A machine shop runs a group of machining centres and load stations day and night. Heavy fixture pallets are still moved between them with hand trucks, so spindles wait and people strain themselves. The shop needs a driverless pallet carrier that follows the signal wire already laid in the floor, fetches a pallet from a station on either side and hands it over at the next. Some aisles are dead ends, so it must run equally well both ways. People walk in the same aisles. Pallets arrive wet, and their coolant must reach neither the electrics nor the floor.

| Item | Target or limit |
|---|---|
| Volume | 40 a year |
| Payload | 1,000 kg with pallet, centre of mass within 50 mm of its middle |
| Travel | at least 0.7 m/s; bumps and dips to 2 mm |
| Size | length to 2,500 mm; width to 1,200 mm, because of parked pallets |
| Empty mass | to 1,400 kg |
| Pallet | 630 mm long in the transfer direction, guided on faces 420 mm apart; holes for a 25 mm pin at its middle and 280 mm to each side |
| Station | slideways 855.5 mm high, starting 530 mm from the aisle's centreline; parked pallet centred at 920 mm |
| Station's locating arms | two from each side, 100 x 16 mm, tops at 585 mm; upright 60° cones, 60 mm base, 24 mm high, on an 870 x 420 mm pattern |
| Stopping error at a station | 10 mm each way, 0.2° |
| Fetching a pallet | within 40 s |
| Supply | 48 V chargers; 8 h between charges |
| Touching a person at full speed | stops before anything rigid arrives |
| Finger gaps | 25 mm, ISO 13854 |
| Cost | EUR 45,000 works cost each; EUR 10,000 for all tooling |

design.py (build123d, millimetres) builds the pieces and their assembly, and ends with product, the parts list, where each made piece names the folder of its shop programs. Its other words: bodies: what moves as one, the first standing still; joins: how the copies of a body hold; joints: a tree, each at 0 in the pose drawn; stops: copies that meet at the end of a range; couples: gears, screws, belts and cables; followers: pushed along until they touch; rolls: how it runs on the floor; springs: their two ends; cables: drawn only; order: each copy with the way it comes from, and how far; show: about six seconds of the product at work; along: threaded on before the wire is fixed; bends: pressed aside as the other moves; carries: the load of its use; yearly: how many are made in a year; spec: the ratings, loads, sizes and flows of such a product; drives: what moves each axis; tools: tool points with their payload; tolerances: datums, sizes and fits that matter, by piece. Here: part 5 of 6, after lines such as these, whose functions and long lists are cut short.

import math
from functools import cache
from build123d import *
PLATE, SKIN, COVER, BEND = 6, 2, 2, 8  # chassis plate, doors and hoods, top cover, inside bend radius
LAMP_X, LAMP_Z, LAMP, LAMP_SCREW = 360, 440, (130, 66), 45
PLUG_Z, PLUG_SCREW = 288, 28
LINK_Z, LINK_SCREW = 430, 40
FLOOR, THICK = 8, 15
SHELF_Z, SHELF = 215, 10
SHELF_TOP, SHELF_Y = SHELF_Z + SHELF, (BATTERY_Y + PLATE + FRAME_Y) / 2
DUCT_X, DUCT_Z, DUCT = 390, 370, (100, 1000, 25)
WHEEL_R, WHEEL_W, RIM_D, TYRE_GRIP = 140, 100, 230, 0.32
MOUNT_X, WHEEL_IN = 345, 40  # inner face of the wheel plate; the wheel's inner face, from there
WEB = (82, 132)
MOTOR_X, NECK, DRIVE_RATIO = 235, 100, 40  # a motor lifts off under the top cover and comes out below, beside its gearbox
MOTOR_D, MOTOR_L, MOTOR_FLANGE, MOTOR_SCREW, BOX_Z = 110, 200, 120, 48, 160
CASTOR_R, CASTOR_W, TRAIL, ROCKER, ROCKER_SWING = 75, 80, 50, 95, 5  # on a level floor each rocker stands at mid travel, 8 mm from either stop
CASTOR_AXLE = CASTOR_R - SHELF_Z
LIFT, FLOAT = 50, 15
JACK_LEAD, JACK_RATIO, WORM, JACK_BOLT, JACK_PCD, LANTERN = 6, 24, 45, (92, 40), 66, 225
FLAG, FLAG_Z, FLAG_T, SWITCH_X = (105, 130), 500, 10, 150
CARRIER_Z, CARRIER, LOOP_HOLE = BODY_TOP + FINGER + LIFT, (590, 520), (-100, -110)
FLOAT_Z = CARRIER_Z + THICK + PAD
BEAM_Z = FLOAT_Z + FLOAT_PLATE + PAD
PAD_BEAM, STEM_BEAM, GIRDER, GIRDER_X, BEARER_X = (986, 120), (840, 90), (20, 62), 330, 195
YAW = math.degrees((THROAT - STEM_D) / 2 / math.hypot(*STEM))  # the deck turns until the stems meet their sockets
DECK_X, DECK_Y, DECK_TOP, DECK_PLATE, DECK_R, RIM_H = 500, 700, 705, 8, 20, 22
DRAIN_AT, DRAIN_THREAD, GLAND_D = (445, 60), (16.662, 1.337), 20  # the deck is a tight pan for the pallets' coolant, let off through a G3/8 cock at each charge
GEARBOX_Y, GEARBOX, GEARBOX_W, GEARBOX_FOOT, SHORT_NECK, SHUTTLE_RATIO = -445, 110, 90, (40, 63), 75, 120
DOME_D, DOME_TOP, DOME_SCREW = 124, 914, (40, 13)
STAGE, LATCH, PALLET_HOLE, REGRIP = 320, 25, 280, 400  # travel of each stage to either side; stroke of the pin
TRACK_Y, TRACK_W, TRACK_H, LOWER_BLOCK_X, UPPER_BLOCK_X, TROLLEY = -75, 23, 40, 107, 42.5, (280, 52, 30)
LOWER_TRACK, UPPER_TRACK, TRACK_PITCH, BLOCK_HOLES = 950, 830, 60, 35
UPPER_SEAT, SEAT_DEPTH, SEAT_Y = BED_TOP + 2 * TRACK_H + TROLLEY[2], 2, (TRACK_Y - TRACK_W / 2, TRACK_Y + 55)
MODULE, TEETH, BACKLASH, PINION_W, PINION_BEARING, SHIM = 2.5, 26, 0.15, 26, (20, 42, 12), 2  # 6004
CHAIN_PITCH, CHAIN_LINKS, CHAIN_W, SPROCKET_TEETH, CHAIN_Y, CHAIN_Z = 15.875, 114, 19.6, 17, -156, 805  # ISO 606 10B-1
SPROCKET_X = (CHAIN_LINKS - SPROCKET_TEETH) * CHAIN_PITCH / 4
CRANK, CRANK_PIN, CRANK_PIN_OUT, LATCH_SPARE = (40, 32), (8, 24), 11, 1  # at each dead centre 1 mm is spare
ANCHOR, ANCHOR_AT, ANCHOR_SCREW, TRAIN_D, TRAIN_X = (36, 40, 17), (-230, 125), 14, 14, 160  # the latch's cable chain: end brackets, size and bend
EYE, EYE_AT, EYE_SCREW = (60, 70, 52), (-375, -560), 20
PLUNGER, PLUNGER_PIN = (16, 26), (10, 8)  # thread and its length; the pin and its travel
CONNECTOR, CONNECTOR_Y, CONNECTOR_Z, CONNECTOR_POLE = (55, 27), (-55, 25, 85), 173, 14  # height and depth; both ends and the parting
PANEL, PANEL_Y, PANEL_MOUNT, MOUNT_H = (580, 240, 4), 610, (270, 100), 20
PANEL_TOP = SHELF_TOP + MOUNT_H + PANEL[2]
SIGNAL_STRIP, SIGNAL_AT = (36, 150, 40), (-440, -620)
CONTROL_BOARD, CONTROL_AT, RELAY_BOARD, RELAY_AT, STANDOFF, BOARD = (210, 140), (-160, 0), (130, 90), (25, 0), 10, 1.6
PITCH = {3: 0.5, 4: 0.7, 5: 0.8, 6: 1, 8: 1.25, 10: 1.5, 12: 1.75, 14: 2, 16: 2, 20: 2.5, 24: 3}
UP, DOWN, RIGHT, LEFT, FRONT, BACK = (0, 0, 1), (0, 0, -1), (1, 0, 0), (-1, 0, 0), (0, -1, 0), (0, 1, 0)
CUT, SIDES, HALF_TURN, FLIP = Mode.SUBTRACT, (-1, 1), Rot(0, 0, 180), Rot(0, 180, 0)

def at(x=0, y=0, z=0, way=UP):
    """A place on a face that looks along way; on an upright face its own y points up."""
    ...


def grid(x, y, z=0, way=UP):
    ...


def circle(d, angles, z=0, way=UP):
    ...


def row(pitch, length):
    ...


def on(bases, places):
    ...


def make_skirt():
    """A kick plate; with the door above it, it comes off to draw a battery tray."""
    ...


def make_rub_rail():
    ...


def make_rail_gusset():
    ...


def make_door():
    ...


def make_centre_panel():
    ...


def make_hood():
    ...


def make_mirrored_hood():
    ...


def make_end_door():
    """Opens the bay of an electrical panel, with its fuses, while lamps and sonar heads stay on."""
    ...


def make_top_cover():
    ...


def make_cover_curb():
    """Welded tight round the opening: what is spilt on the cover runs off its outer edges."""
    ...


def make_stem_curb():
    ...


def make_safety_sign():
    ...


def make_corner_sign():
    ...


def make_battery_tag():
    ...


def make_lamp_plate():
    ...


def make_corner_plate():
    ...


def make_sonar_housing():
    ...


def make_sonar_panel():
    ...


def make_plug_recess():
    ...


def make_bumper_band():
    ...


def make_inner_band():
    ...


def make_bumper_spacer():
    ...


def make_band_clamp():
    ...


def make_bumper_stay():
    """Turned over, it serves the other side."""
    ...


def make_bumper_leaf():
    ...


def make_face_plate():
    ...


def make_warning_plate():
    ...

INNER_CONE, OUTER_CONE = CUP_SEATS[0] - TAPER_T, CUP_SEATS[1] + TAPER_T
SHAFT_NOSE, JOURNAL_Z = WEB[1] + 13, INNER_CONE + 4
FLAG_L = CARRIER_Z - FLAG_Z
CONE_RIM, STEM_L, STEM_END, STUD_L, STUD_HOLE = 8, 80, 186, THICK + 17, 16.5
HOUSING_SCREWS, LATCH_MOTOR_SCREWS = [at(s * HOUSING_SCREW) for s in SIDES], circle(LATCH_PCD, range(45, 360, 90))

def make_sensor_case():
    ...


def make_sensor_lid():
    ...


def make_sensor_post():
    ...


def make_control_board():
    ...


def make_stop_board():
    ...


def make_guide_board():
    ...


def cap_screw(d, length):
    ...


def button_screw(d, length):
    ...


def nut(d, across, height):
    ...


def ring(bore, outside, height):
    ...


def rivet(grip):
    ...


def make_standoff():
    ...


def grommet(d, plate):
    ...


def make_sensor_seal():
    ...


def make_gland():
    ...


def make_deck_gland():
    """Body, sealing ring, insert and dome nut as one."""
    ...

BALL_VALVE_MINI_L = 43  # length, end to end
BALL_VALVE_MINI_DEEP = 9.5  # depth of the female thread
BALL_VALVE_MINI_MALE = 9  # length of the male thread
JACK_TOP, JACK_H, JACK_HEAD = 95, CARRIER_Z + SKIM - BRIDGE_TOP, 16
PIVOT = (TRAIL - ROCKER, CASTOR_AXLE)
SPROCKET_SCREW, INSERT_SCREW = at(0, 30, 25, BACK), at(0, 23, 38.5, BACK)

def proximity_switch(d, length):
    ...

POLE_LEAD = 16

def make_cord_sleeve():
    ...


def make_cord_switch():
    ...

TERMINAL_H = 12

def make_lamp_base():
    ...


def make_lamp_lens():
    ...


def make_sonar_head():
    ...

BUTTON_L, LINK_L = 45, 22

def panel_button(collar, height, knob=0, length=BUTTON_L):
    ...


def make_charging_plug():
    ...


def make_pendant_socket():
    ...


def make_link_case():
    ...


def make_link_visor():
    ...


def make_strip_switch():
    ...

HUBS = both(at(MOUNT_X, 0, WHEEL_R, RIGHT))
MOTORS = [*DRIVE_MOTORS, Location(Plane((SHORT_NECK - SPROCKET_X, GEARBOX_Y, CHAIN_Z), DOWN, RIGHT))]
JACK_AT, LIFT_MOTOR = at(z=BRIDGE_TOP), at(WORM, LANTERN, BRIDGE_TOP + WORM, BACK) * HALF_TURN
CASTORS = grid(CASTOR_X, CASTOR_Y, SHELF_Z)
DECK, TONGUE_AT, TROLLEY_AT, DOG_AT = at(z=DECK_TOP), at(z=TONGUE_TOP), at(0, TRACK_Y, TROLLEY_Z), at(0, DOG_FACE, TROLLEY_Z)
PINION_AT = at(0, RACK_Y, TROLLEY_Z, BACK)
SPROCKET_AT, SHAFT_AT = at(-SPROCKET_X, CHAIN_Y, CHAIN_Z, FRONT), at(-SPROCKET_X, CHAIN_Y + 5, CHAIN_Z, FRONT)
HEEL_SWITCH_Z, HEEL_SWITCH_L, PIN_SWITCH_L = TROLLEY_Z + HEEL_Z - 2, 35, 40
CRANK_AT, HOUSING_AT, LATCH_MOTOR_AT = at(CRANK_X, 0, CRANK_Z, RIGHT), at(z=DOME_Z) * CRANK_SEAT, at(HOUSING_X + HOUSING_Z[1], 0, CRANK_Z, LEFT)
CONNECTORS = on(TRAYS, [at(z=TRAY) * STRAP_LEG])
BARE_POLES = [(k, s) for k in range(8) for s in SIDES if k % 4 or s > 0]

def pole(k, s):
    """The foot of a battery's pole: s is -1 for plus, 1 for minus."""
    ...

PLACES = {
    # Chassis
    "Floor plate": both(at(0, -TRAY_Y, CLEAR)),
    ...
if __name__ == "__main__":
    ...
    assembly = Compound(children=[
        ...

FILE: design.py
        *[place * cap_screw(4, 8) for place in PLACES["Power unit screw"]],  # Power unit screw
        *[place * cap_screw(4, 12) for place in PLACES["Signal screw"]],  # Signal screw
        *[place * make_standoff() for place in PLACES["Standoff"]],  # Standoff
        *[place * make_control_board() for place in PLACES["Control board"]],  # Control board
        *[place * make_stop_board() for place in PLACES["Stop board"]],  # Stop board
        *[place * cap_screw(3, 6) for place in PLACES["Board screw"]],  # Board screw
        *[place * make_sensor_case() for place in PLACES["Sensor case"]],  # Sensor case
        *[place * make_standoff() for place in PLACES["Sensor standoff"]],  # Sensor standoff
        *[place * make_guide_board() for place in PLACES["Guide board"]],  # Guide board
        *[place * cap_screw(3, 6) for place in PLACES["Guide board screw"]],  # Guide board screw
        *[place * make_sensor_seal() for place in PLACES["Sensor seal"]],  # Sensor seal
        *[place * make_sensor_lid() for place in PLACES["Sensor lid"]],  # Sensor lid
        *[place * make_gland() for place in PLACES["Sensor gland"]],  # Sensor gland
        *[place * nut(12, 17, 5) for place in PLACES["Gland nut"]],  # Gland nut
        *[place * cap_screw(4, 20) for place in PLACES["Lid screw"]],  # Lid screw
        *[place * make_sensor_post() for place in PLACES["Sensor post"]],  # Sensor post
        *[place * ring(8.7, 14, 1) for place in PLACES["Post seal"]],  # Post seal
        *[place * cap_screw(8, 30) for place in PLACES["Lower post screw"]],  # Lower post screw
        *[place * cap_screw(8, 30) for place in PLACES["Upper post screw"]],  # Upper post screw
        *[place * proximity_switch(18, 60) for place in PLACES["Mark sensor"]],  # Mark sensor
        *[place * nut(18, 24, 4) for place in PLACES["Mark nut"]],  # Mark nut
        *[place * grommet(16, PLATE) for place in PLACES["End grommet"]],  # End grommet
        *[place * grommet(20, SHELF) for place in PLACES["Shelf grommet"]],  # Shelf grommet
        *[place * grommet(70, THICK) for place in PLACES["Carrier grommet"]],  # Carrier grommet
        *[place * grommet(22, GIRDER[0]) for place in PLACES["Girder grommet"]],  # Girder grommet
        *[place * make_deck_gland() for place in PLACES["Deck gland"]],  # Deck gland
        *[place * grommet(16, DECK_PLATE) for place in PLACES["Lead grommet"]],  # Lead grommet
        *[place * grommet(70, DECK_PLATE) for place in PLACES["Box grommet"]],  # Box grommet
        *[place * make_top_cover() for place in PLACES["Top cover"]],  # Top cover
        *[place * make_cover_curb() for place in PLACES["Cover curb"]],  # Cover curb
        *[place * make_stem_curb() for place in PLACES["Stem curb"]],  # Stem curb
        *[place * make_corner_plate() for place in PLACES["Corner plate"]],  # Corner plate
        *[place * button_screw(5, 10) for place in PLACES["Cover screw"]],  # Cover screw
        *[place * make_skirt() for place in PLACES["Skirt"]],  # Skirt
        *[place * make_rub_rail() for place in PLACES["Rub rail"]],  # Rub rail
        *[place * make_rail_gusset() for place in PLACES["Rail gusset"]],  # Rail gusset
        *[place * button_screw(6, 12) for place in PLACES["Skirt screw"]],  # Skirt screw
        *[place * make_door() for place in PLACES["Door"]],  # Door
        *[place * button_screw(5, 8) for place in PLACES["Door screw"]],  # Door screw
        *[place * make_centre_panel() for place in PLACES["Centre panel"]],  # Centre panel
        *[place * button_screw(5, 8) for place in PLACES["Centre screw"]],  # Centre screw
        *[place * make_link_case() for place in PLACES["Side link"]],  # Side link
        *[place * make_link_visor() for place in PLACES["Link visor"]],  # Link visor
        *[place * cap_screw(5, 10) for place in PLACES["Link screw"]],  # Link screw
        *[place * make_hood() for place in PLACES["Hood"]],  # Hood
        *[place * make_mirrored_hood() for place in PLACES["Mirrored hood"]],  # Mirrored hood
        *[place * button_screw(5, 8) for place in PLACES["Hood screw"]],  # Hood screw
        *[place * make_end_door() for place in PLACES["End door"]],  # End door
        *[place * button_screw(5, 8) for place in PLACES["End door screw"]],  # End door screw
        *[place * make_lamp_base() for place in PLACES["Lamp base"]],  # Lamp base
        *[place * make_lamp_lens() for place in PLACES["Lamp lens"]],  # Lamp lens
        *[place * cap_screw(5, 8) for place in PLACES["Lamp screw"]],  # Lamp screw
        *[place * make_lamp_plate() for place in PLACES["Lamp plate"]],  # Lamp plate
        *[place * panel_button(30, 10) for place in PLACES["Start button"]],  # Start button
        *[place * panel_button(30, 10) for place in PLACES["Reset button"]],  # Reset button
        *[place * panel_button(30, 10, 28) for place in PLACES["Key switch"]],  # Key switch
        *[place * nut(22, 27, 6) for place in PLACES["Hood ring nut"]],  # Hood ring nut
        *[place * make_plug_recess() for place in PLACES["Plug recess"]],  # Plug recess
        *[place * cap_screw(5, 8) for place in PLACES["Recess screw"]],  # Recess screw
        *[place * make_charging_plug() for place in PLACES["Charging plug"]],  # Charging plug
        *[place * make_pendant_socket() for place in PLACES["Pendant socket"]],  # Pendant socket
        *[place * cap_screw(5, 10) for place in PLACES["Plug screw"]],  # Plug screw
        *[place * make_sonar_housing() for place in PLACES["Sonar housing"]],  # Sonar housing
        *[place * make_sonar_panel() for place in PLACES["Sonar panel"]],  # Sonar panel
        *[place * make_sonar_head() for place in PLACES["Sonar head"]],  # Sonar head
        *[place * cap_screw(5, 50) for place in PLACES["Sonar screw"]],  # Sonar screw
        *[place * cap_screw(5, 16) for place in PLACES["Sonar panel screw"]],  # Sonar panel screw
        *[place * make_safety_sign() for place in PLACES["Safety sign"]],  # Safety sign
        *[place * make_corner_sign() for place in PLACES["Corner sign"]],  # Corner sign
        *[place * make_battery_tag() for place in PLACES["Battery tag"]],  # Battery tag
        *[place * make_bumper_stay() for place in PLACES["Bumper stay"]],  # Bumper stay
        *[place * cap_screw(6, 12) for place in PLACES["Stay screw"]],  # Stay screw
        *[place * make_bumper_leaf() for place in PLACES["Bumper leaf"]],  # Bumper leaf
        *[place * button_screw(6, 8) for place in PLACES["Leaf screw"]],  # Leaf screw
        *[place * make_inner_band() for place in PLACES["Inner band"]],  # Inner band
        *[place * rivet(2) for place in PLACES["Leaf rivet"]],  # Leaf rivet
        *[place * make_strip_switch() for place in PLACES["Strip switch"]],  # Strip switch
        *[place * make_cord_switch() for place in PLACES["Cord switch"]],  # Cord switch
        *[place * cap_screw(4, 35) for place in PLACES["Cord switch screw"]],  # Cord switch screw
        *[place * make_cord_sleeve() for place in PLACES["Cord sleeve"]],  # Cord sleeve
        *[place * make_bumper_spacer() for place in PLACES["Bumper spacer"]],  # Bumper spacer
        *[place * make_bumper_band() for place in PLACES["Bumper band"]],  # Bumper band
        *[place * make_band_clamp() for place in PLACES["Band clamp"]],  # Band clamp
        *[place * button_screw(6, 30) for place in PLACES["Band screw"]],  # Band screw
        *[place * make_face_plate() for place in PLACES["Face plate"]],  # Face plate
        *[place * make_warning_plate() for place in PLACES["Warning plate"]],  # Warning plate
        *[place * rivet(7) for place in PLACES["Face rivet"]],  # Face rivet
    ])


# ---------------------------------------------------------------- the product

S235, DC01, GALVANISED, C45, CRMO = "mild steel S235", "steel DC01", "galvanised steel DX51D", "steel C45", "alloy steel 42CrMo4"
CASE_STEEL, FREE_STEEL, STAINLESS, SPRING_STRIP = "case-hardening steel 16MnCr5", "free-cutting steel 11SMnPb30", "stainless steel 304", "stainless spring steel 301"
AL6061, AL5052, BRONZE, POM = "aluminium 6061-T6", "aluminium 5052-H32", "phosphor bronze", "acetal (POM)"
CREAM, BLUE, YELLOW, GREEN = "#d6d2b8 paint", "#24588a paint", "#f8e214 paint", "#16352c paint"
STEEL, ZINC, BLACKENED = "steel", "zinc steel", "blackened steel"

TAPER = "taper roller bearing 30209, 45 x 85 x 20.75"
MOTOR = "brushed DC motor 48 V 600 W, 2200 rpm, 2.6 N m, with spring-applied brake 9 N m 24 V that closes in 31 ms, hand release and 500-line encoder"
LIFTER = "brushed DC motor 48 V 1 kW S3, 2400 rpm, 4 N m, with spring-applied brake 12 N m 24 V, hand release and 500-line encoder"
DRIVE_GEAR = "right-angle planetary gearbox 40:1, 250 N m, 500 N m in an emergency stop, hollow shaft 32"
SHUTTLE_GEAR = "right-angle planetary gearbox 120:1 with slip clutch set to 280 N m, hollow shaft 35"
JACK = "worm gearbox lead screw jack 25 kN, 24:1, Tr30 x 6, self-locking, with telescopic spindle cover and wiper, motor flange, coupling and a hexagon on the worm's free end"
CASTOR = "spring-loaded swivel castor, top plate 135 x 110, 150 x 80 polyurethane, 900 kg, 80 N/mm, 0.7 kN at mid travel, with polyurethane bump stops of 1.8 kN/mm"
LOWER_GUIDE = "profile rail 25, 950 long, tapped from below, with two carriages, 26.5 kN"
UPPER_GUIDE = "profile rail 25, 830 long, tapped from below, with two carriages, 26.5 kN"
FLANGE_UNIT = "two-bolt flanged ball bearing unit UCFL207, bore 35, set-screw locking, 15.4 kN static"
IDLER = "idler sprocket 10B-1, 17 teeth, with needle roller bearing, 16 kN static, bore 16"
LATCH_GEAR = "planetary gear motor 36 mm, 24 V, 60 rpm, 3 N m, 1 A, IP65, with lead"
COCK, TRAY_STOP = "mini ball valve G3/8, male to female, T handle, 15 bar", "index plunger M16x1.5, pin 10, travel 8, with rest position"
STOP = "emergency stop button 22 mm, 40 mm head, twist release, 2 NC"
LAMP_NAME, SIDE_LINK = "oval amber flashing lamp 24 V 10 W", "optical data link 24 V 2 W, side view"
STRIP_NAME = "terminal strip 24 V on 35 mm rail"
BOX_NAME = "terminal box 240 x 160 x 90, 24 V, with 76 terminals in two tiers and a keyed 24-pole socket"
CONNECTOR_NAME = "battery connector with its mating half, two poles, 48 V 175 A, keyed, touch-proof"
EDGE_NAME = "safety edge 15 x 15, two channels, normally closed, self-adhesive, 24 V"


def made(folder, material, finish, **more):
    return {"folder": folder, "material": material, "finish": finish, **more}


def bought(name, material, finish, grams, threads=()):
    return {"bought": name, "material": material, "finish": finish, "grams": grams, **({"threads": list(threads)} if threads else {})}


def spot(place, x=0, y=0, z=0):
    return [round(v, 3) for v in (place * Pos(x, y, z)).position]


def heading(place, way=UP):
    return [round(a - b, 3) for a, b in zip(spot(place, *way), spot(place))]


def male(d, low, high, pitch=None):
    return {"male": True, "d": d, "pitch": pitch or PITCH[d], "from": [0, 0, low], "to": [0, 0, high]}


def female(places, d, depth, pitch=None):
    return [{"male": False, "d": d, "pitch": pitch or PITCH[d], "from": spot(p), "to": spot(p, z=-depth)} for p in places]


def motor_seat(face):
    return female(on([face], grid(MOTOR_SCREW, MOTOR_SCREW)), 8, 10)


def proximity(d, length, reach, grams, kind="inductive"):
    return bought(f"{kind} proximity switch M{d} x 1, 24 V, range {reach} mm", "brass", "chrome", grams, [male(d, 0, length, 1)])


def switch_nut(d, grams):
    return bought(f"lock nut M{d} x 1", "brass", "chrome", grams, female([at(z=4)], d, 4, 1))


def cable_guard(d, plate, grams):
    return bought(f"rubber grommet for a {d} mm hole, {plate} mm plate", "rubber", "black rubber", grams)


RING_NUT = bought("lock nut M22 x 1.5", "brass", "chrome", 10, female([at(z=6)], 22, 6, 1.5))
BONDED_SEAL = bought("bonded seal washer M8, 8.7 x 14 x 1", "steel", ZINC, 1)
STANDOFF_PART = bought("hexagon standoff M3 x 10, male and female", "brass", "brass", 2, [male(3, -6, 0), *female([at(z=STANDOFF)], 3, 7)])

PIECES = {
    # Chassis
    "Floor plate": made("floor_plate", S235, CREAM),
    "Bulkhead": made("bulkhead", S235, CREAM),
    "Outer bulkhead": made("outer_bulkhead", S235, CREAM),
    "Tray keeper": made("tray_keeper", S235, CREAM),
    "Wheel plate": made("wheel_plate", S235, CREAM),
    "Jack bridge": made("jack_bridge", S235, CREAM),
    "Guide brace": made("guide_brace", S235, CREAM),
    "Bridge web": made("bridge_web", S235, CREAM),
    "Guide sleeve": made("guide_sleeve", S235, CREAM),
    "Switch bracket": made("switch_bracket", S235, CREAM),
    "Castor shelf": made("castor_shelf", S235, CREAM),
    "End plate": made("end_plate", S235, CREAM),
    "Post": made("post", S235, CREAM),
    "Side rail": made("side_rail", S235, CREAM),
    "End rail": made("end_rail", S235, CREAM),
    "End jamb": made("end_jamb", S235, CREAM),
    "Lintel": made("lintel", S235, CREAM),
    "Socket plate": made("socket_plate", S235, CREAM),
    "Socket rib": made("socket_rib", S235, CREAM),
    "Cable duct": made("cable_duct", DC01, CREAM),
    # Drives
    "Hub housing": made("hub_housing", C45, BLACKENED),
    "Hub screw": {"bought": "ISO4762 M12x35"},
    "Bearing cup": bought(TAPER, "bearing steel 100Cr6", "ground steel", 158),
    "Bearing cone": bought(TAPER, "bearing steel 100Cr6", "ground steel", 322),
    "Lip seal": bought("shaft seal 55 x 85 x 8, NBR", "rubber NBR", "black rubber", 35),
    "Wheel shaft": made("wheel_shaft", CRMO, STEEL, threads=[male(45, INNER_CONE - 11.25, INNER_CONE + 1, 1.5), male(35, WEB[1] - 0.5, SHAFT_NOSE, 1.5)]),
    "Bearing nut": bought("bearing nut KMK 9 with locking insert, M45 x 1.5", "steel", STEEL, 120, female([at(z=10)], 45, 10, 1.5)),
    "Hub plug": {"bought": "ISO4026 M10x10"},
    "Stub key": bought("parallel key DIN 6885 A 10 x 8 x 56", C45, STEEL, 34),
    "Wheel key": bought("parallel key DIN 6885 A 12 x 8 x 45", C45, STEEL, 32),
    "Wheel centre": made("wheel_centre", "ductile iron", "#2c2f2a paint"),
    "Tyre": bought("press-on tyre 280 x 100 - 230, cast polyurethane 92 Shore A on a steel band, 1500 kg", "polyurethane on steel", "#1f2220 plastic", 5200),
    "Wheel nut": bought("bearing nut KMK 7 with locking insert, M35 x 1.5", "steel", STEEL, 75, female([at(z=9)], 35, 9, 1.5)),
    "Hub cap": made("hub_cap", AL6061, "aluminium"),
    "Cap screw": {"bought": "ISO4762 M6x25"},
    "Drive gearbox": bought(DRIVE_GEAR, "cast iron", "dark grey paint", 8500, motor_seat(at(0, NECK, 0, BACK))),
    "Drive output": bought(DRIVE_GEAR, "steel", STEEL, 1500),
    "Drive input": bought(DRIVE_GEAR, "steel", STEEL, 450),
    "Gearbox screw": {"bought": "ISO4762 M10x25"},
    "Motor stator": bought(MOTOR, "steel", "black paint", 5800),
    "Motor rotor": bought(MOTOR, "steel", "copper", 3000),
    "Brake body": bought(MOTOR, "steel", ZINC, 1450),
    "Brake disc": bought(MOTOR, "steel", "dark grey paint", 145),
    "Encoder body": bought(MOTOR, "aluminium", "aluminium", 120),
    "Encoder disc": bought(MOTOR, "steel", STEEL, 15),
    "Motor screw": {"bought": "ISO4762 M8x20"},
    # Castors
    "Castor plate": bought(CASTOR, "steel", ZINC, 1900),
    "Castor fork": bought(CASTOR, "steel", ZINC, 3300),
    "Castor rocker": bought(CASTOR, "steel", ZINC, 1900),
    "Castor wheel": bought(CASTOR, "polyurethane on cast iron", "#3a3028 plastic", 3600),
    "Castor spring": bought(CASTOR, "spring steel", "red paint", 110),
    "Bump stop": bought(CASTOR, "polyurethane rubber", "#b07830 rubber", 10),
    "Castor screw": {"bought": "ISO4762 M10x30"},
    "Castor nut": {"bought": "ISO4032 M10"},
    # Lift
    "Jack case": bought(JACK, "cast iron", "dark grey paint", 8200, motor_seat(at(WORM, LANTERN, WORM, BACK))),
    "Jack wheel": bought(JACK, "phosphor bronze", "bronze", 1150),
    "Jack spindle": bought(JACK, "steel", STEEL, 2100, female(circle(JACK_PCD, range(45, 360, 90), JACK_H), 10, JACK_HEAD)),
    "Jack worm": bought(JACK, "steel", STEEL, 1100),
    "Jack screw": {"bought": "ISO4762 M12x30"},
    "Lift stator": bought(LIFTER, "steel", "black paint", 7200),
    "Lift rotor": bought(LIFTER, "steel", "copper", 3600),
    "Lift brake": bought(LIFTER, "steel", ZINC, 1450),
    "Lift brake disc": bought(LIFTER, "steel", "dark grey paint", 145),
    "Lift encoder": bought(LIFTER, "aluminium", "aluminium", 120),
    "Lift encoder disc": bought(LIFTER, "steel", STEEL, 15),
    "Guide bush": made("guide_bush", BRONZE, "bronze"),
    "Rod wiper": bought("rod wiper 50 x 58 x 5/7, NBR in a steel case", "rubber NBR", "black rubber", 9),
    "Guide rod": made("guide_rod", "hardened shaft steel", "ground steel"),
    "Carrier": made("carrier", S235, GREEN, threads=female([at(*FLAG, THICK)], 10, THICK)),
    "Spindle screw": {"bought": "ISO4762 M10x30"},
    "Rod screw": {"bought": "ISO4017 M20x50"},
    "Lift flag": made("lift_flag", FREE_STEEL, ZINC, threads=[male(10, FLAG_L + 2.5, FLAG_L + 14)]),
    "Limit switch": proximity(12, 50, 4, 30),
    "Limit nut": switch_nut(12, 4),
    # Float and deck frame
    "Float bushing": made("float_bushing", POM, "white plastic"),
    "Float pad": made("float_pad", POM, "white plastic"),
    "Float frame": made("float_frame", S235, GREEN),
    "Float peg": {"bought": "ISO2338 16x28"},
    "Girder": made("girder", S235, GREEN),
    "Pad beam": made("pad_beam", S235, GREEN),
    "Bearer": made("bearer", S235, GREEN),
    "Stem beam": made("stem_beam", S235, GREEN),
    "Edge tube": made("edge_tube", S235, GREEN),
    "Side edge": bought(EDGE_NAME + ", straight", "rubber EPDM", "black rubber", 190),
    "Cone stem": made("cone_stem", CRMO, BLACKENED, threads=[male(16, 5, STUD_L), male(20, -STEM_END, -STEM_L - 4)]),
    "Stem nut": {"bought": "ISO4032 M16"},
    "Setting nut": {"bought": "ISO4035 M20"},
    "Centring cone": made("centring_cone", CASE_STEEL, "ground steel"),

    "Cone washer": bought("washer DIN 7349 M20, 21 x 44 x 8", "steel", ZINC, 74),
    "Cone nut": {"bought": "ISO4032 M20"},
    "Centring socket": made("centring_socket", CASE_STEEL, "ground steel"),
    "Socket screw": {"bought": "ISO4762 M8x20"},
    "Docking socket": made("docking_socket", CASE_STEEL, "ground steel", threads=[male(16, 5, STUD_L)]),
    "Docking nut": {"bought": "ISO4032 M16"},
    "Fascia": made("fascia", DC01, "#4f8196 paint"),
    "Edge ledge": made("edge_ledge", DC01, "#4f8196 paint"),
    "Fascia screw": {"bought": "ISO7380 M8x16", "finish": ZINC},
    "Safety edge": bought(EDGE_NAME + ", with moulded corners", "rubber EPDM", "black rubber", 200),
    "Corner guard": made("corner_guard", STAINLESS, "stainless steel"),
    "Stop button": bought(STOP, "PA6", "black plastic", 14, [male(22, -13, -0.5, 1.5)]),
    "Stop head": bought(STOP, "PA6", "#7a1410 plastic", 14),
    "Stop nut": bought(STOP, "PA6", "grey plastic", 4, female([at(z=-2)], 22, 6, 1.5)),
    "Stop contacts": bought(STOP, "PA6", "grey plastic", 28),
    "Link plate": made("link_plate", STAINLESS, "stainless steel"),
    "Deck link": bought("optical data link 24 V 1 W, M22 x 1.5", "PA6", "black plastic", 40, [male(22, -LINK_L, 0, 1.5)]),
    "Deck ring nut": RING_NUT,
    # Deck
    "Deck plate": made("deck_plate", S235, YELLOW),
    "Deck doubler": made("deck_doubler", S235, YELLOW),
    "Deck rim": made("deck_rim", S235, YELLOW),
    "Rail bed": made("rail_bed", S235, YELLOW),
    "Rack bed": made("rack_bed", S235, YELLOW),
    "Way stand": made("way_stand", S235, YELLOW),
    "Stand cap": made("stand_cap", S235, YELLOW),
    "Bearing bracket": made("bearing_bracket", S235, YELLOW),
    "Idler bracket": made("idler_bracket", S235, YELLOW),
    "Idler stay": made("idler_stay", S235, YELLOW),
    "Idler post": made("idler_post", S235, YELLOW),
    "Gearbox leg": made("gearbox_leg", S235, YELLOW),
    "Buffer post": made("buffer_post", S235, YELLOW),
    "Chain fence": made("chain_fence", S235, YELLOW),
    "Deck seal": BONDED_SEAL,
    "Deck screw": {"bought": "ISO7380 M8x20", "finish": ZINC},
    "Drain cock": bought(COCK, "brass", "nickel", 68, [{"male": s < 0, "d": DRAIN_THREAD[0], "pitch": DRAIN_THREAD[1], "from": [s * BALL_VALVE_MINI_L / 2, 0, 0], "to": [s * (BALL_VALVE_MINI_L / 2 - length), 0, 0]}
                                                       for s, length in zip(SIDES, (BALL_VALVE_MINI_MALE, BALL_VALVE_MINI_DEEP))]),
    "Cock handle": bought(COCK, "aluminium", "red paint", 7),
    "Deck dowel": {"bought": "ISO2338 10x20"},
    "Guideway": made("guideway", C45, BLACKENED),
    "Way liner": bought("bearing strip 30 x 1.5, dry-running layer on a steel back, by which it is bonded", "steel", "grey steel", 215),
    "Way dowel": {"bought": "ISO2338 8x40"},
    "Retainer": made("retainer", C45, BLACKENED),
    "Way screw": {"bought": "ISO4762 M8x65"},
    "Pallet switch": proximity(8, 50, 4, 18),
    "Pallet nut": switch_nut(8, 3),
    "Motor hood": made("motor_hood", DC01, YELLOW),
    "Motor hood screw": {"bought": "ISO7380 M6x10", "finish": ZINC},
    # Shuttle and latch
    "Lower rail": bought(LOWER_GUIDE, "bearing steel", "ground steel", 3050, female([at(x, way=DOWN) for x in row(TRACK_PITCH, LOWER_TRACK)], 6, 12)),
    "Lower block": bought(LOWER_GUIDE, "bearing steel", "ground steel", 510, female(grid(BLOCK_HOLES / 2, BLOCK_HOLES / 2, TRACK_H), 6, 8)),
    "Upper rail": bought(UPPER_GUIDE, "bearing steel", "ground steel", 2660, female([at(x, way=DOWN) for x in row(TRACK_PITCH, UPPER_TRACK)], 6, 12)),
    "Upper block": bought(UPPER_GUIDE, "bearing steel", "ground steel", 510, female(grid(BLOCK_HOLES / 2, BLOCK_HOLES / 2, TRACK_H), 6, 8)),
    "Rack": made("rack", C45, BLACKENED),
    "Bed screw": {"bought": "ISO4762 M6x20"},
    "Trolley": made("trolley", C45, BLACKENED),
    "Lower block screw": {"bought": "ISO4762 M6x30"},
    "Upper block screw": {"bought": "ISO4762 M6x30"},
    "Pinion axle": {"bought": "ISO2338 20x90"},
    "Pinion": made("pinion", C45, BLACKENED),
    "Pinion bearing inner": {"bought": "BEARING 6004"},
    "Pinion bearing outer": {"bought": "BEARING 6004"},
    "Pinion spacer": bought("support ring DIN 988 20 x 26 x 2", "steel", STEEL, 3),
    "Chain dog": made("chain_dog", C45, BLACKENED),
    "Dog dowel": {"bought": "ISO2338 8x20"},
    "Dog screw": {"bought": "ISO4762 M8x90"},
    "Pinion yoke": made("pinion_yoke", C45, BLACKENED),
    "Yoke dowel": {"bought": "ISO2338 8x40"},
    "Chain": bought("roller chain 10B-1, simplex, 114 pitches", "steel", "grey steel", 1700),
    "Sprocket": bought("sprocket 10B-1, 17 teeth, hub 60 x 50, bore 35, keyway 10", C45, STEEL, 920, female([SPROCKET_SCREW], 8, 9)),
    "Sprocket shaft": made("sprocket_shaft", CRMO, BLACKENED),
    "Sprocket key": bought("parallel key DIN 6885 B 10 x 8 x 50", C45, STEEL, 31),
    "Gearbox key": bought("parallel key DIN 6885 A 10 x 8 x 63", C45, STEEL, 38),
    "Sprocket set screw": {"bought": "ISO4026 M8x8"},
    "Bearing housing": bought(FLANGE_UNIT, "cast iron", YELLOW, 1030),
    "Bearing insert": bought(FLANGE_UNIT, "bearing steel 100Cr6", STEEL, 220, female([INSERT_SCREW], 8, 5.5)),
    "Insert set screw": {"bought": "ISO4026 M8x8"},
    "Housing screw": {"bought": "ISO4762 M14x40"},
    "Housing nut": {"bought": "ISO4032 M14"},
    "Shuttle gearbox": bought(SHUTTLE_GEAR, "cast iron", YELLOW, 6700, motor_seat(at(0, SHORT_NECK, 0, BACK))),
    "Gearbox cap": bought(SHUTTLE_GEAR, "cast iron", "#26221e paint", 300),
    "Shuttle output": bought(SHUTTLE_GEAR, "steel", STEEL, 950),
    "Shuttle input": bought(SHUTTLE_GEAR, "steel", STEEL, 200),
    "Leg screw": {"bought": "ISO4762 M8x25"},
    "Idler fork": made("idler_fork", C45, BLACKENED),
    "Idler axle": {"bought": "ISO2338 16x35"},
    "Idler": bought(IDLER, C45, STEEL, 420),
    "Idler race": bought(IDLER, "bearing steel 100Cr6", STEEL, 45),
    "Idler nut": {"bought": "ISO4035 M12"},
    "Tension screw": {"bought": "ISO4017 M12x40"},
    "Chain guard": made("chain_guard", DC01, YELLOW),
    "Chain guard screw": {"bought": "ISO7380 M4x12", "finish": ZINC},
    "Tongue": made("tongue", S235, YELLOW),
    "Tongue screw": {"bought": "ISO4762 M6x20"},
    "Latch dome": made("latch_dome", AL6061, "#e2dcb0 paint"),
    "Dome screw": {"bought": "ISO4762 M8x25"},
    "Latch bush": made("latch_bush", BRONZE, "bronze"),
    "Latch pin": made("latch_pin", CASE_STEEL, "ground steel"),
    "Latch spring": made("latch_spring", "spring steel", STEEL),
    "Crank housing": made("crank_housing", BRONZE, "bronze"),
    "Crank housing screw": {"bought": "ISO4762 M4x16"},
    "Latch motor": bought(LATCH_GEAR, "steel", "black paint", 420, female(LATCH_MOTOR_SCREWS, 3, 7)),
    "Latch motor shaft": bought(LATCH_GEAR, C45, STEEL, 11),
    "Latch motor screw": {"bought": "ISO4762 M3x10"},
    "Latch crank": made("latch_crank", C45, STEEL),
    "Crank pin": {"bought": "ISO2338 8x24"},
    "Crank set screw": {"bought": "ISO4026 M5x16"},
    "Pin switch": proximity(8, PIN_SWITCH_L, 2, 15),
    "Pin nut": switch_nut(8, 3),
    "Home switch": proximity(12, HEEL_SWITCH_L, 4, 22),
    "End switch": proximity(12, HEEL_SWITCH_L, 4, 22),
    "Switch nut": switch_nut(12, 4),
    "Buffer": bought("polyurethane stop 30 x 20 with M8 stud, 92 Shore A", "steel and polyurethane rubber", "black rubber", 35, [male(8, -20, 0)]),
    "Chain anchor": bought("cable chain end bracket with strain relief", "PA6", "black plastic", 18),
    "Anchor screw": {"bought": "ISO4762 M4x25"},
    "Eye gasket": made("eye_gasket", "foam", "black rubber"),
    "Station eye": bought("retro-reflective photoelectric sensor 24 V 1 W", "zinc", "#30342a paint", 330, female([at(s * EYE_SCREW, way=DOWN) for s in SIDES], 6, 12)),
    "Eye screw": {"bought": "ISO4762 M6x20"},
    "Box gasket": made("box_gasket", "foam", "black rubber"),
    "Deck terminals": bought(BOX_NAME, "aluminium", YELLOW, 1700),
    "Terminal lid": bought(BOX_NAME, "aluminium", YELLOW, 360),
    "Deck terminal screw": {"bought": "ISO4762 M4x12"},
    # Batteries and electrics
    "Battery tray": made("battery_tray", DC01, "black paint"),
    "Tray runner": made("tray_runner", "PTFE", "white plastic"),
    "Runner screw": {"bought": "ISO10642 M4x12"},
    "Tray handle": made("tray_handle", S235, "black paint"),
    "Tray stop": bought(TRAY_STOP, "steel", ZINC, 38, [male(PLUNGER[0], -PLUNGER[1], -1, 1.5)]),
    "Tray stop pin": bought(TRAY_STOP, "steel", "black plastic", 38),
    "Tray stop nut": {"bought": "ISO4035 M16x1.5"},
    "Tray screw": {"bought": "ISO4762 M8x16"},
    "Tray pad": bought("self-adhesive EPDM foam strip 760 x 60 x 10", "foam", "black rubber", 65),
    "Battery": bought("valve-regulated lead-acid traction battery 6 V 180 Ah, 246 x 190 x 275", "PP", "#55595c plastic", 30000),
    "Pole cover": bought("insulating cover for a 20 mm battery pole and its lug", "rubber", "black rubber", 15),
    "Pole fuse": bought("insulated battery pole clamp with 150 A 58 V fuse", "PA6", "#b03020 plastic", 160),
    "Battery strap": made("battery_strap", DC01, "black paint"),
    "Strap pad": bought("self-adhesive EPDM foam strip 170 x 60 x 6", "foam", "black rubber", 9),
    "Strap stud": {"bought": "STUD M6x16"},
    "Strap nut": {"bought": "ISO4032 M6"},
    "Tray connector": bought(CONNECTOR_NAME, "PC", "#2850a0 plastic", 190),
    "Harness connector": bought(CONNECTOR_NAME, "PC", "#2850a0 plastic", 190),
    "Connector screw": {"bought": "ISO4762 M4x30"},
    "Rubber mount": bought("rubber buffer mount 25 x 20 M6, stud and tapped hole", "steel and rubber", "black rubber", 28, [male(6, -10, 0), *female([at(z=MOUNT_H)], 6, 8)]),
    "Control panel": made("control_panel", GALVANISED, ZINC),
    "Power panel": made("power_panel", GALVANISED, ZINC),
    "Mount screw": {"bought": "ISO4762 M6x10"},
    "Amplifier": bought("four-quadrant servo amplifier for brushed motors, 48 V, 25 A, 50 A peak, with set current limit, inrush limiter, direction and enable inputs and ready contact", "aluminium", "black paint", 900),
    "Converter": bought("DC-DC converter 48 V to 24 V, 15 A, with input fuse and enable terminal", "aluminium", "aluminium", 800),
    "Contactor": bought("DC contactor 48 V 125 A with mirror contact, coil 24 V 10 W", "PA6", "black plastic", 450),
    "Fuse": bought("fuse holder with 125 A 80 V strip fuse", "PA6", "#b03020 plastic", 170),
    "Fuse block": bought("distribution block 125 A with four 40 A 58 V fuses and a minus bar", "PA6", "grey plastic", 220),
    "Control fuses": bought("fuse block 48 V for a 25 mm2 feed, with a 15 A and a 1 A fuse, 80 V DC 10 kA, and a minus terminal", "PA6", "grey plastic", 160),
    "Terminals": bought("distribution terminal block 24 V with two 4 A fuses and one of 8 A", "PA6", "grey plastic", 160),
    "Safety relay": bought("two-channel safety relay 24 V 6 A, PL e, guided contacts that open in 15 ms, cross-fault check, monitored reset and feedback loop", "PA6", "#e8c010 plastic", 360),
    "Horn": bought("horn 24 V 5 W", "ABS", "black plastic", 180),
    "Signal terminals": bought(STRIP_NAME, "PA6", "grey plastic", 260),
    "Control unit screw": {"bought": "ISO4762 M4x8"},
    "Power unit screw": {"bought": "ISO4762 M4x8"},
    "Signal screw": {"bought": "ISO4762 M4x12"},
    "Standoff": STANDOFF_PART,
    "Control board": made("control_board", "FR4", "green plastic"),
    "Stop board": made("stop_board", "FR4", "green plastic"),
    "Board screw": {"bought": "ISO4762 M3x6"},
    "Sensor case": made("sensor_case", POM, "black plastic"),
    "Sensor standoff": STANDOFF_PART,
    "Guide board": made("guide_board", "FR4", "green plastic"),
    "Guide board screw": {"bought": "ISO4762 M3x6"},
    "Sensor seal": bought("O-ring 150 x 2.5, NBR", "rubber NBR", "black rubber", 3),
    "Sensor lid": made("sensor_lid", POM, "black plastic"),
    "Sensor gland": bought("cable gland M12 x 1.5, long thread, cable 3.5 to 7 mm, IP68", "PA6", "grey plastic", 5, [male(12, -15, 0, 1.5)]),
    "Gland nut": bought("gland lock nut M12 x 1.5", "PA6", "grey plastic", 1, female([at(z=5)], 12, 5, 1.5)),
    "Lid screw": {"bought": "ISO4762 M4x20"},
    "Sensor post": made("sensor_post", POM, "black plastic"),
    "Post seal": BONDED_SEAL,
    "Lower post screw": {"bought": "ISO4762 M8x30"},
    "Upper post screw": {"bought": "ISO4762 M8x30"},
    "Mark sensor": proximity(18, 60, 60, 70, "magnetic"),
    "Mark nut": switch_nut(18, 8),
    "End grommet": cable_guard(16, PLATE, 2),
    "Shelf grommet": cable_guard(20, SHELF, 3),
    "Carrier grommet": cable_guard(70, THICK, 14),
    "Girder grommet": cable_guard(22, GIRDER[0], 5),
    "Deck gland": bought("cable gland M20 x 1.5, IP68, with a seal insert for one, two or three cables", "PA6", "black plastic", 13, [male(GLAND_D, -DECK_PLATE, 0, 1.5)]),
    "Lead grommet": cable_guard(16, DECK_PLATE, 2),
    "Box grommet": cable_guard(70, DECK_PLATE, 11),
    # Covers
    "Top cover": made("top_cover", DC01, BLUE),
    "Cover curb": made("cover_curb", S235, BLUE),
    "Stem curb": made("stem_curb", S235, BLUE),
    "Corner plate": made("corner_plate", STAINLESS, "stainless steel"),
    "Cover screw": {"bought": "ISO7380 M5x10", "finish": ZINC},
    "Skirt": made("skirt", S235, CREAM),
    "Rub rail": made("rub_rail", S235, CREAM),
    "Rail gusset": made("rail_gusset", S235, CREAM),
    "Skirt screw": {"bought": "ISO7380 M6x12", "finish": ZINC},
    "Door": made("door", DC01, BLUE),
    "Door screw": {"bought": "ISO7380 M5x8", "finish": ZINC},
    "Centre panel": made("centre_panel", DC01, BLUE),
    "Centre screw": {"bought": "ISO7380 M5x8", "finish": ZINC},
    "Side link": bought(SIDE_LINK, "ABS", "#14303e plastic", 170, female([at(s * LINK_SCREW, way=DOWN) for s in SIDES], 5, 10)),
    "Link visor": bought(SIDE_LINK, "aluminium", "aluminium", 40),
    "Link screw": {"bought": "ISO4762 M5x10"},
    "Hood": made("hood", DC01, BLUE),
    "Mirrored hood": made("mirrored_hood", DC01, BLUE),
    "Hood screw": {"bought": "ISO7380 M5x8", "finish": ZINC},
    "End door": made("end_door", DC01, BLUE),
    "End door screw": {"bought": "ISO7380 M5x8", "finish": ZINC},
    "Lamp base": bought(LAMP_NAME, "ABS", "dark grey plastic", 80, female([at(s * LAMP_SCREW, way=DOWN) for s in SIDES], 5, 8)),
    "Lamp lens": bought(LAMP_NAME, "PC", "#f0a010 plastic", 45),
    "Lamp screw": {"bought": "ISO4762 M5x8"},
    "Lamp plate": made("lamp_plate", AL5052, "aluminium"),
    "Start button": bought("push button 22 mm, 1 NO, 24 V", "brass", "chrome", 45, [male(22, -BUTTON_L, 0, 1.5)]),
    "Reset button": bought("lit push button 22 mm, 1 NO, 24 V", "PA6", "#d06a58 plastic", 40, [male(22, -BUTTON_L, 0, 1.5)]),
    "Key switch": bought("key selector switch 22 mm, off, on and release with spring return, 48 V", "brass", "chrome", 70, [male(22, -BUTTON_L, 0, 1.5)]),
    "Hood ring nut": RING_NUT,
    "Plug recess": made("plug_recess", DC01, "black paint"),
    "Recess screw": {"bought": "ISO4762 M5x8"},
    "Charging plug": bought("battery charging connector, two poles, 48 V 175 A, with 2 NC interlock contacts", "PC", "#1a2430 plastic", 200, female([at(0, s * PLUG_SCREW, way=DOWN) for s in SIDES], 5, 10)),
    "Pendant socket": bought("circular panel socket, 10 poles, 24 V", "aluminium", "dark grey paint", 110, female([at(0, s * PLUG_SCREW, way=DOWN) for s in SIDES], 5, 10)),
    "Plug screw": {"bought": "ISO4762 M5x10"},
    "Sonar housing": made("sonar_housing", POM, "black plastic"),
    "Sonar panel": made("sonar_panel", "acrylic", "white plastic"),
    "Sonar head": bought("ultrasonic ranging head 24 V 1 W", "ABS", "#e4e4e8 plastic", 60),
    "Sonar screw": {"bought": "ISO4762 M5x50", "finish": ZINC},
    "Sonar panel screw": {"bought": "ISO4762 M5x16", "finish": ZINC},
    "Safety sign": made("safety_sign", AL5052, "white paint"),
    "Corner sign": made("corner_sign", AL5052, "white paint"),
    "Battery tag": made("battery_tag", AL5052, "#d8d060 paint"),
    # Bumpers
    "Bumper stay": made("bumper_stay", S235, "black paint"),
    "Stay screw": {"bought": "ISO4762 M6x12", "finish": ZINC},
    "Bumper leaf": made("bumper_leaf", SPRING_STRIP, "stainless steel"),
    "Leaf screw": {"bought": "ISO7380 M6x8", "finish": ZINC},
    "Inner band": made("inner_band", SPRING_STRIP, "dark grey steel"),
    "Leaf rivet": {"bought": "RIVET 4x2"},
    "Strip switch": bought("safety strip switch 20 x 14, two channels, normally closed, self-adhesive, 24 V", "rubber EPDM", "black rubber", 150),
    "Cord switch": bought("slack-cord safety switch 24 V, 2 NC, with cord adjuster", "zinc", "black paint", 140),
    "Cord switch screw": {"bought": "ISO4762 M4x35"},
    "Cord sleeve": bought("crimped end bush with collar, for 2.5 mm cord", "aluminium", "aluminium", 0.8),
    "Bumper spacer": made("bumper_spacer", POM, "black plastic"),
    "Bumper band": made("bumper_band", "PP", "#dcc9a8 plastic"),
    "Band clamp": made("band_clamp", DC01, CREAM),
    "Band screw": {"bought": "ISO7380 M6x30", "finish": ZINC},
    "Face plate": made("face_plate", AL5052, "#b8a090 paint"),
    "Warning plate": made("warning_plate", AL5052, "#f0cf10 paint"),
    "Face rivet": {"bought": "RIVET 4x7"},
}


def copies(*names, share=(0, 1)):
    """All copies of these pieces; with share = (k, n), the k-th of n equal runs of each."""
    k, n = share
    return [f"{name}-{i + 1}" for name in names for i in range(k * len(PLACES[name]) // n, (k + 1) * len(PLACES[name]) // n)]


def place_of(copy):
    name, _, number = copy.rpartition("-")
    return PLACES[name][int(number) - 1]


def joined(first, second, kind, pairs=None):
    """Without pairs, the copies of the more numerous piece are dealt out in order to those of the other."""
    a, b = len(PLACES[first]), len(PLACES[second])
    pairs = pairs or [(k * a // max(a, b) + 1, k * b // max(a, b) + 1) for k in range(max(a, b))]
    return [[f"{first}-{i}", f"{second}-{j}", kind] for i, j in pairs]


WHEELS = ("right", "left")
MOTOR_FIXED, MOTOR_TURNING = ("Motor stator", "Brake body", "Encoder body"), ("Motor rotor", "Brake disc", "Encoder disc")
BODIES = {
    "chassis": ["Floor plate-1"],
    **{f"{side} wheel": copies("Wheel shaft", "Bearing cone", "Bearing nut", "Stub key", "Wheel key", "Wheel centre", "Tyre", "Wheel nut", "Hub cap", "Cap screw", "Drive output", share=(k, 2))
       for k, side in enumerate(WHEELS)},
    **{f"{side} rotor": copies(*MOTOR_TURNING, share=(k, 3)) + [f"Drive input-{k + 1}"] for k, side in enumerate(WHEELS)},
    **{f"{part} {k}": [f"Castor {piece}-{k}"] for k in range(1, 5) for part, piece in (("fork", "fork"), ("rocker", "rocker"), ("castor", "wheel"))},
    "carrier": copies("Carrier", "Jack spindle", "Spindle screw", "Guide rod", "Rod screw", "Lift flag", "Carrier grommet"),
    "jack wheel": ["Jack wheel-1"],
    "lift rotor": copies("Lift rotor", "Lift brake disc", "Lift encoder disc", "Jack worm"),
    "float": copies("Float frame", "Float bushing", "Float pad", "Float peg"),
    "deck": copies("Deck plate", "Deck doubler", "Girder", "Pad beam", "Bearer", "Stem beam", "Edge tube", "Side edge", "Cone stem", "Stem nut", "Setting nut", "Centring cone", "Cone washer", "Cone nut", "Docking socket", "Docking nut",
                   "Fascia", "Edge ledge", "Safety edge", "Fascia screw", "Corner guard", "Stop button", "Stop head", "Stop nut", "Stop contacts", "Link plate", "Deck link", "Deck ring nut",
                   "Deck rim", "Rail bed", "Rack bed", "Way stand", "Stand cap", "Bearing bracket", "Idler bracket", "Idler stay", "Idler post", "Gearbox leg", "Buffer post", "Buffer", "End switch",
                   "Deck seal", "Deck screw", "Deck dowel", "Drain cock", "Cock handle", "Guideway", "Way liner", "Way dowel", "Retainer", "Way screw", "Pallet switch", "Pallet nut", "Motor hood", "Motor hood screw", "Lower rail", "Bed screw", "Chain",
                   "Bearing housing", "Housing screw", "Housing nut", "Shuttle gearbox", "Gearbox cap", "Leg screw", "Idler fork", "Idler axle", "Idler race", "Idler nut", "Tension screw", "Home switch",
                   "Box gasket", "Deck terminals", "Terminal lid", "Deck terminal screw", "Deck gland", "Lead grommet", "Box grommet", "Girder grommet", "Eye gasket", "Station eye", "Eye screw", "Switch nut", "Chain fence", "Chain guard", "Chain guard screw")
    + ["Rack-1"] + copies("Chain anchor", "Anchor screw", share=(0, 2)) + copies(*MOTOR_FIXED, share=(2, 3)) + copies("Motor screw", share=(2, 4)),
    "trolley": copies("Trolley", "Lower block", "Upper block", "Lower block screw", "Upper block screw", "Pinion axle", "Pinion bearing inner", "Pinion spacer", "Chain dog", "Dog dowel", "Dog screw", "Pinion yoke", "Yoke dowel"),
    "pinion": copies("Pinion", "Pinion bearing outer"),
    "tongue": copies("Tongue", "Upper rail", "Tongue screw", "Latch dome", "Dome screw", "Latch bush", "Latch spring", "Crank housing", "Crank housing screw", "Latch motor", "Latch motor screw", "Pin switch", "Pin nut")
    + ["Rack-2"] + copies("Chain anchor", "Anchor screw", share=(1, 2)),
    "latch crank": copies("Latch crank", "Crank pin", "Crank set screw", "Latch motor shaft"),
    "latch pin": ["Latch pin-1"],
    "sprocket": copies("Sprocket", "Sprocket shaft", "Sprocket key", "Gearbox key", "Sprocket set screw", "Bearing insert", "Insert set screw", "Shuttle output"),
    "idler": ["Idler-1"],
    "shuttle rotor": copies(*MOTOR_TURNING, share=(2, 3)) + ["Shuttle input-1"],
}
for k in range(4):
    BODIES[f"fork {k + 1}"] += copies("Castor spring", "Bump stop", share=(k, 4))

EACH_TO_EACH = [(i, j) for i in (1, 2) for j in (1, 2)]
JOINS = [  # welds are MAG fillets; every screw, nut and fitting that turns in metal is set with medium-strength threadlocker, which also seals those in the deck and has no join here
    *joined("Floor plate", "Bulkhead", "weld"), *joined("Floor plate", "Outer bulkhead", "weld"), *joined("Wheel plate", "Bulkhead", "weld", EACH_TO_EACH),
    *joined("Bulkhead", "Tray keeper", "weld", [(1, 1), (2, 2)]), *joined("Outer bulkhead", "Tray keeper", "weld", [(1, 3), (2, 4)]),
    *joined("Jack bridge", "Bulkhead", "weld"), *joined("Guide brace", "Bulkhead", "weld"),
    *joined("Jack bridge", "Guide sleeve", "weld"), *joined("Guide brace", "Guide sleeve", "weld"), *joined("Jack bridge", "Switch bracket", "weld"),
    *joined("Castor shelf", "Outer bulkhead", "weld"), *joined("Castor shelf", "End plate", "weld"), *joined("Castor shelf", "Post", "weld"),
    *joined("Side rail", "Post", "weld", [(1, 1), (1, 4), (2, 2), (2, 3)]), *joined("Side rail", "Bulkhead", "weld", EACH_TO_EACH), *joined("Side rail", "Outer bulkhead", "weld", EACH_TO_EACH),
    *joined("End rail", "Post", "weld"), *joined("Lintel", "Bulkhead", "weld", EACH_TO_EACH),
    *joined("Side rail", "Socket plate", "weld", [(2, 1), (2, 2), (1, 3), (1, 4)]), *joined("Cable duct", "Outer bulkhead", "weld", EACH_TO_EACH),
    *joined("Jack bridge", "Bridge web", "weld"), *joined("Guide brace", "Bridge web", "weld"), *joined("Bridge web", "Bulkhead", "weld", EACH_TO_EACH),
    *joined("Castor shelf", "End jamb", "weld"), *joined("End rail", "End jamb", "weld"),
    *joined("Side rail", "Socket rib", "weld"), *joined("Socket plate", "Socket rib", "weld", list(zip((3, 3, 4, 4, 2, 2, 1, 1), range(1, 9)))),
    *joined("Girder", "Pad beam", "weld", [(1, 1), (2, 1), (1, 2), (2, 2)]), *joined("Girder", "Stem beam", "weld", [(1, 1), (2, 1), (1, 2), (2, 2)]),
    *[join for name in ("Deck doubler", "Deck rim", "Rail bed", "Rack bed", "Way stand", "Bearing bracket", "Idler bracket", "Idler stay", "Idler post", "Gearbox leg", "Buffer post", "Chain fence")
      for join in joined("Deck plate", name, "weld")],
    ["Stand cap-1", "Bearing bracket-1", "weld"], ["Stand cap-2", "Idler bracket-1", "weld"], *joined("Idler bracket", "Idler post", "weld"), *joined("Idler stay", "Idler post", "weld"),
    *joined("Pad beam", "Edge tube", "weld", EACH_TO_EACH), *joined("Fascia", "Edge ledge", "weld"),
    *joined("Battery tray", "Tray handle", "weld"), *joined("Top cover", "Cover curb", "weld"), *joined("Top cover", "Stem curb", "weld"), *joined("Skirt", "Rail gusset", "weld"),
    *joined("Pad beam", "Bearer", "weld"), *joined("Way stand", "Stand cap", "weld"), *joined("Skirt", "Rub rail", "weld"),
    *joined("Hub housing", "Bearing cup", "press"), *joined("Hub housing", "Lip seal", "press"), *joined("Wheel shaft", "Bearing cone", "press"), *joined("Wheel centre", "Tyre", "press"),
    *joined("Guide sleeve", "Guide bush", "press"), *joined("Guide bush", "Rod wiper", "press"), *joined("Way stand", "Way dowel", "press"), *joined("Latch dome", "Latch bush", "press"),
    *joined("Trolley", "Pinion axle", "press"), *joined("Pinion axle", "Pinion bearing inner", "press"), *joined("Trolley", "Dog dowel", "press"), *joined("Trolley", "Yoke dowel", "press"), *joined("Pinion", "Pinion bearing outer", "press"),
    *joined("Float frame", "Float peg", "press"), *joined("Float peg", "Float bushing", "press"), *joined("Float peg", "Float pad", "press", [(k, k) for k in (1, 2, 3, 4)]),
    *joined("Girder", "Deck dowel", "press"), *joined("Idler fork", "Idler axle", "press"), *joined("Latch crank", "Crank pin", "press"), *joined("Battery tray", "Strap stud", "press"),
    *joined("Battery", "Pole cover", "press", [(k + 1, n) for n, (k, _) in enumerate(BARE_POLES, 1)]), *joined("Battery", "Pole fuse", "clamp", [(1, 1), (5, 2)]),
    *joined("Battery tray", "Tray pad", "glue"), *joined("Battery strap", "Strap pad", "glue"), *joined("Inner band", "Strip switch", "glue"), *joined("Edge ledge", "Safety edge", "glue"),
    *joined("Edge tube", "Side edge", "glue"), *joined("Guideway", "Way liner", "glue"), *joined("Top cover", "Corner plate", "glue"), *joined("Castor fork", "Bump stop", "glue"),
    *joined("Sonar panel", "Sonar head", "glue"), *joined("Hood", "Lamp plate", "glue", [(1, 1), (2, 3)]), *joined("Mirrored hood", "Lamp plate", "glue", [(1, 2), (2, 4)]),
    ["Skirt-2", "Safety sign-1", "glue"], ["Skirt-2", "Battery tag-1", "glue"], ["Hood-1", "Corner sign-1", "glue"],
]


def joint(name, kind, parent, child, point, axis, **more):
    return {"name": name, "type": kind, "on": parent, "moves": child, "at": list(point), "axis": list(axis), **more}


LOWERED = {"lift": -LIFT}
JOINTS = [
    *[joint(f"{side} wheel", "hinge", "chassis", f"{side} wheel", spot(hub, z=WHEEL_IN + WHEEL_W / 2), RIGHT) for side, hub in zip(WHEELS, HUBS)],
    *[joint(f"{side} rotor", "hinge", "chassis", f"{side} rotor", spot(motor), UP) for side, motor in zip(WHEELS, MOTORS)],
    *[j for k, castor in enumerate(CASTORS, 1) for j in (
        joint(f"swivel {k}", "hinge", "chassis", f"fork {k}", spot(castor, z=-25), UP),
        joint(f"rocker {k}", "hinge", f"fork {k}", f"rocker {k}", spot(castor, 0, *PIVOT), RIGHT, range=[-ROCKER_SWING, ROCKER_SWING]),  # it reaches its lower stop only over a dip in the floor
        joint(f"castor {k}", "hinge", f"rocker {k}", f"castor {k}", spot(castor, 0, TRAIL, CASTOR_AXLE), RIGHT))],
    joint("lift", "slide", "chassis", "carrier", (0, 0, CARRIER_Z), UP, range=[-LIFT, 0]),
    joint("jack wheel", "hinge", "chassis", "jack wheel", spot(JACK_AT, z=WORM), UP),
    joint("lift rotor", "hinge", "chassis", "lift rotor", spot(LIFT_MOTOR), BACK),
    # raised, the centring cones lock the float; lowered, the deck lands on a station's cones and the carrier drops away under it
    joint("float y", "slide", "carrier", "float", (0, 0, FLOAT_Z), BACK, range=[-FLOAT, FLOAT], after=LOWERED, lifts_off=True),
    joint("float x", "turn-slide", "float", "deck", (0, 0, BEAM_Z), RIGHT, about=list(UP), range={"slide": [-FLOAT, FLOAT], "turn": [-YAW, YAW]}, after=LOWERED, lifts_off=True),
    joint("shuttle", "slide", "deck", "trolley", spot(TROLLEY_AT), RIGHT, range=[-STAGE, STAGE]),
    joint("pinion", "hinge", "trolley", "pinion", spot(PINION_AT), BACK),
    joint("tongue", "slide", "trolley", "tongue", (0, TRACK_Y, UPPER_SEAT), RIGHT, range=[-STAGE, STAGE]),  # with the trolley's travel: 640 mm to either side at the pin
    joint("latch crank", "hinge", "tongue", "latch crank", spot(CRANK_AT), RIGHT),
    joint("latch", "slide", "tongue", "latch pin", (0, 0, DOME_TOP), UP, range=[-LATCH - LATCH_SPARE, 0]),
    joint("sprocket", "hinge", "deck", "sprocket", spot(SPROCKET_AT), FRONT),
    joint("idler", "hinge", "deck", "idler", (SPROCKET_X, CHAIN_Y, CHAIN_Z), FRONT),
    joint("shuttle rotor", "hinge", "deck", "shuttle rotor", spot(MOTORS[2]), RIGHT),
]

PINION_FEED = math.radians(MODULE * TEETH / 2)  # mm a degree
COUPLES = [
    *[{"follows": f"{side} rotor", "drive": f"{side} wheel", "ratio": s * DRIVE_RATIO, "between": [f"Drive input-{k}", f"Drive output-{k}"], "unit": True} for k, s, side in zip((1, 2), SIDES, WHEELS)],
    {"follows": "jack wheel", "drive": "lift", "ratio": -360 / JACK_LEAD, "between": ["Jack wheel-1", "Jack spindle-1"], "unit": True},
    {"follows": "lift rotor", "drive": "jack wheel", "ratio": JACK_RATIO, "between": ["Jack worm-1", "Jack wheel-1"], "unit": True},
    {"follows": "sprocket", "drive": "shuttle", "ratio": 360 / (SPROCKET_TEETH * CHAIN_PITCH), "between": ["Sprocket-1", "Chain dog-1"], "belt": "Chain-1"},
    {"follows": "idler", "drive": "sprocket", "between": ["Idler-1", "Sprocket-1"], "belt": "Chain-1"},
    {"follows": "shuttle rotor", "drive": "sprocket", "ratio": SHUTTLE_RATIO, "between": ["Shuttle input-1", "Shuttle output-1"], "unit": True},
    {"follows": "pinion", "drive": "shuttle", "ratio": 1 / PINION_FEED, "between": ["Pinion-1", "Rack-1"]},
    {"follows": "tongue", "drive": "pinion", "ratio": PINION_FEED, "between": ["Rack-2", "Pinion-1"]},
]


def lead(d, finish, *corners, turned=False):
    """A cable through corners (x, y, z) or (x, y, z, body), each rounded to 3.3 diameters; turned: at the other end of the vehicle."""
    points = [Vector(-c[0], -c[1], c[2]) if turned else Vector(*c[:3]) for c in corners]
    bodies = [c[3] if len(c) > 3 else "chassis" for c in corners]
    ways = [(b - a).normalized() for a, b in zip(points, points[1:])]
    through = [(bodies[0], points[0], ways[0])]
    for body, point, before, after in zip(bodies[1:], points[1:], ways, ways[1:]):
        back = max(3.3 * (TRAIN_D if body == "trolley" else d) * math.tan(math.radians(before.get_angle(after)) / 2), d / 2)
        through += [(body, point - before * back, before), (body, point + after * back, after)]
    through.append((bodies[-1], points[-1], ways[-1]))
    return {"d": d, "finish": finish, "through": [[body, [round(v, 1) for v in point], [round(v, 3) for v in way]] for body, point, way in through]}


def of(body, *corners):
    return [(*c, body) for c in corners]


def terminal(end, where, size, dx=0, dy=0):
    return (where[0] + dx, end * PANEL_Y + where[1] + dy, PANEL_TOP + size[2] + TERMINAL_H)


def port(board, where):
    return (board[0] + where[0], board[1] + where[1] - PANEL_Y, PANEL_TOP + STANDOFF + BOARD + 3)


def signal(k, end=-1):
    return (-end * (SIGNAL_AT[0] + 10 * (k % 2) - 5), -end * (SIGNAL_AT[1] - 66 + 6 * k), SHELF_TOP + SIGNAL_STRIP[2] + TERMINAL_H)


RUN_Z = DUCT_Z + DUCT[2] + 13  # cables cross the ducts' edges at this height, and stay under the lowered stems


def rise(point, z=RUN_Z):
    return [point, (*point[:2], z)]


def drop(point, z=RUN_Z):
    return rise(point, z)[::-1]


def duct(x, start, end, z=RUN_Z):
    """From height z down into a cable duct at lane x, along it and out again."""
    run = math.copysign(100, end - start)
    return [(x, start, z), *([(x, start + run, DUCT_Z + 12), (x, end - run, DUCT_Z + 12)] if abs(end - start) > 280 else []), (x, end, RUN_Z)]


def across(a, lane, b):
    return [*rise(a), *duct(lane, a[1], b[1]), *drop(b)]


def post(k, s):
    return tuple(spot(pole(k, s), z=POLE_LEAD))


def contact(tray, s, y):
    """A point on the line of a tray connector's plus (s = -1) or minus contact."""
    return tuple(spot(CONNECTORS[tray], y, -s * CONNECTOR_POLE, CONNECTOR[1] / 2 + 6.5 * s))


def tray_lead(tray, s, start, y):
    """From the end of a tray's string, over the batteries and down to its connector."""
    corner = contact(tray, s, y)
    return [start, *([(corner[0], *start[1:])] if s > 0 else []), (*corner[:2], start[2]), corner, contact(tray, s, CONNECTOR_Y[0])]


HARNESS_Z = 440


def harness(tray, s):
    """From a tray's connector, round the duct's edge and up."""
    x, y, z = contact(tray, s, 122)
    return [contact(tray, s, CONNECTOR_Y[2]), (x, y, z), (x + 75, y, z), (x + 75, y - 100, HARNESS_Z)]
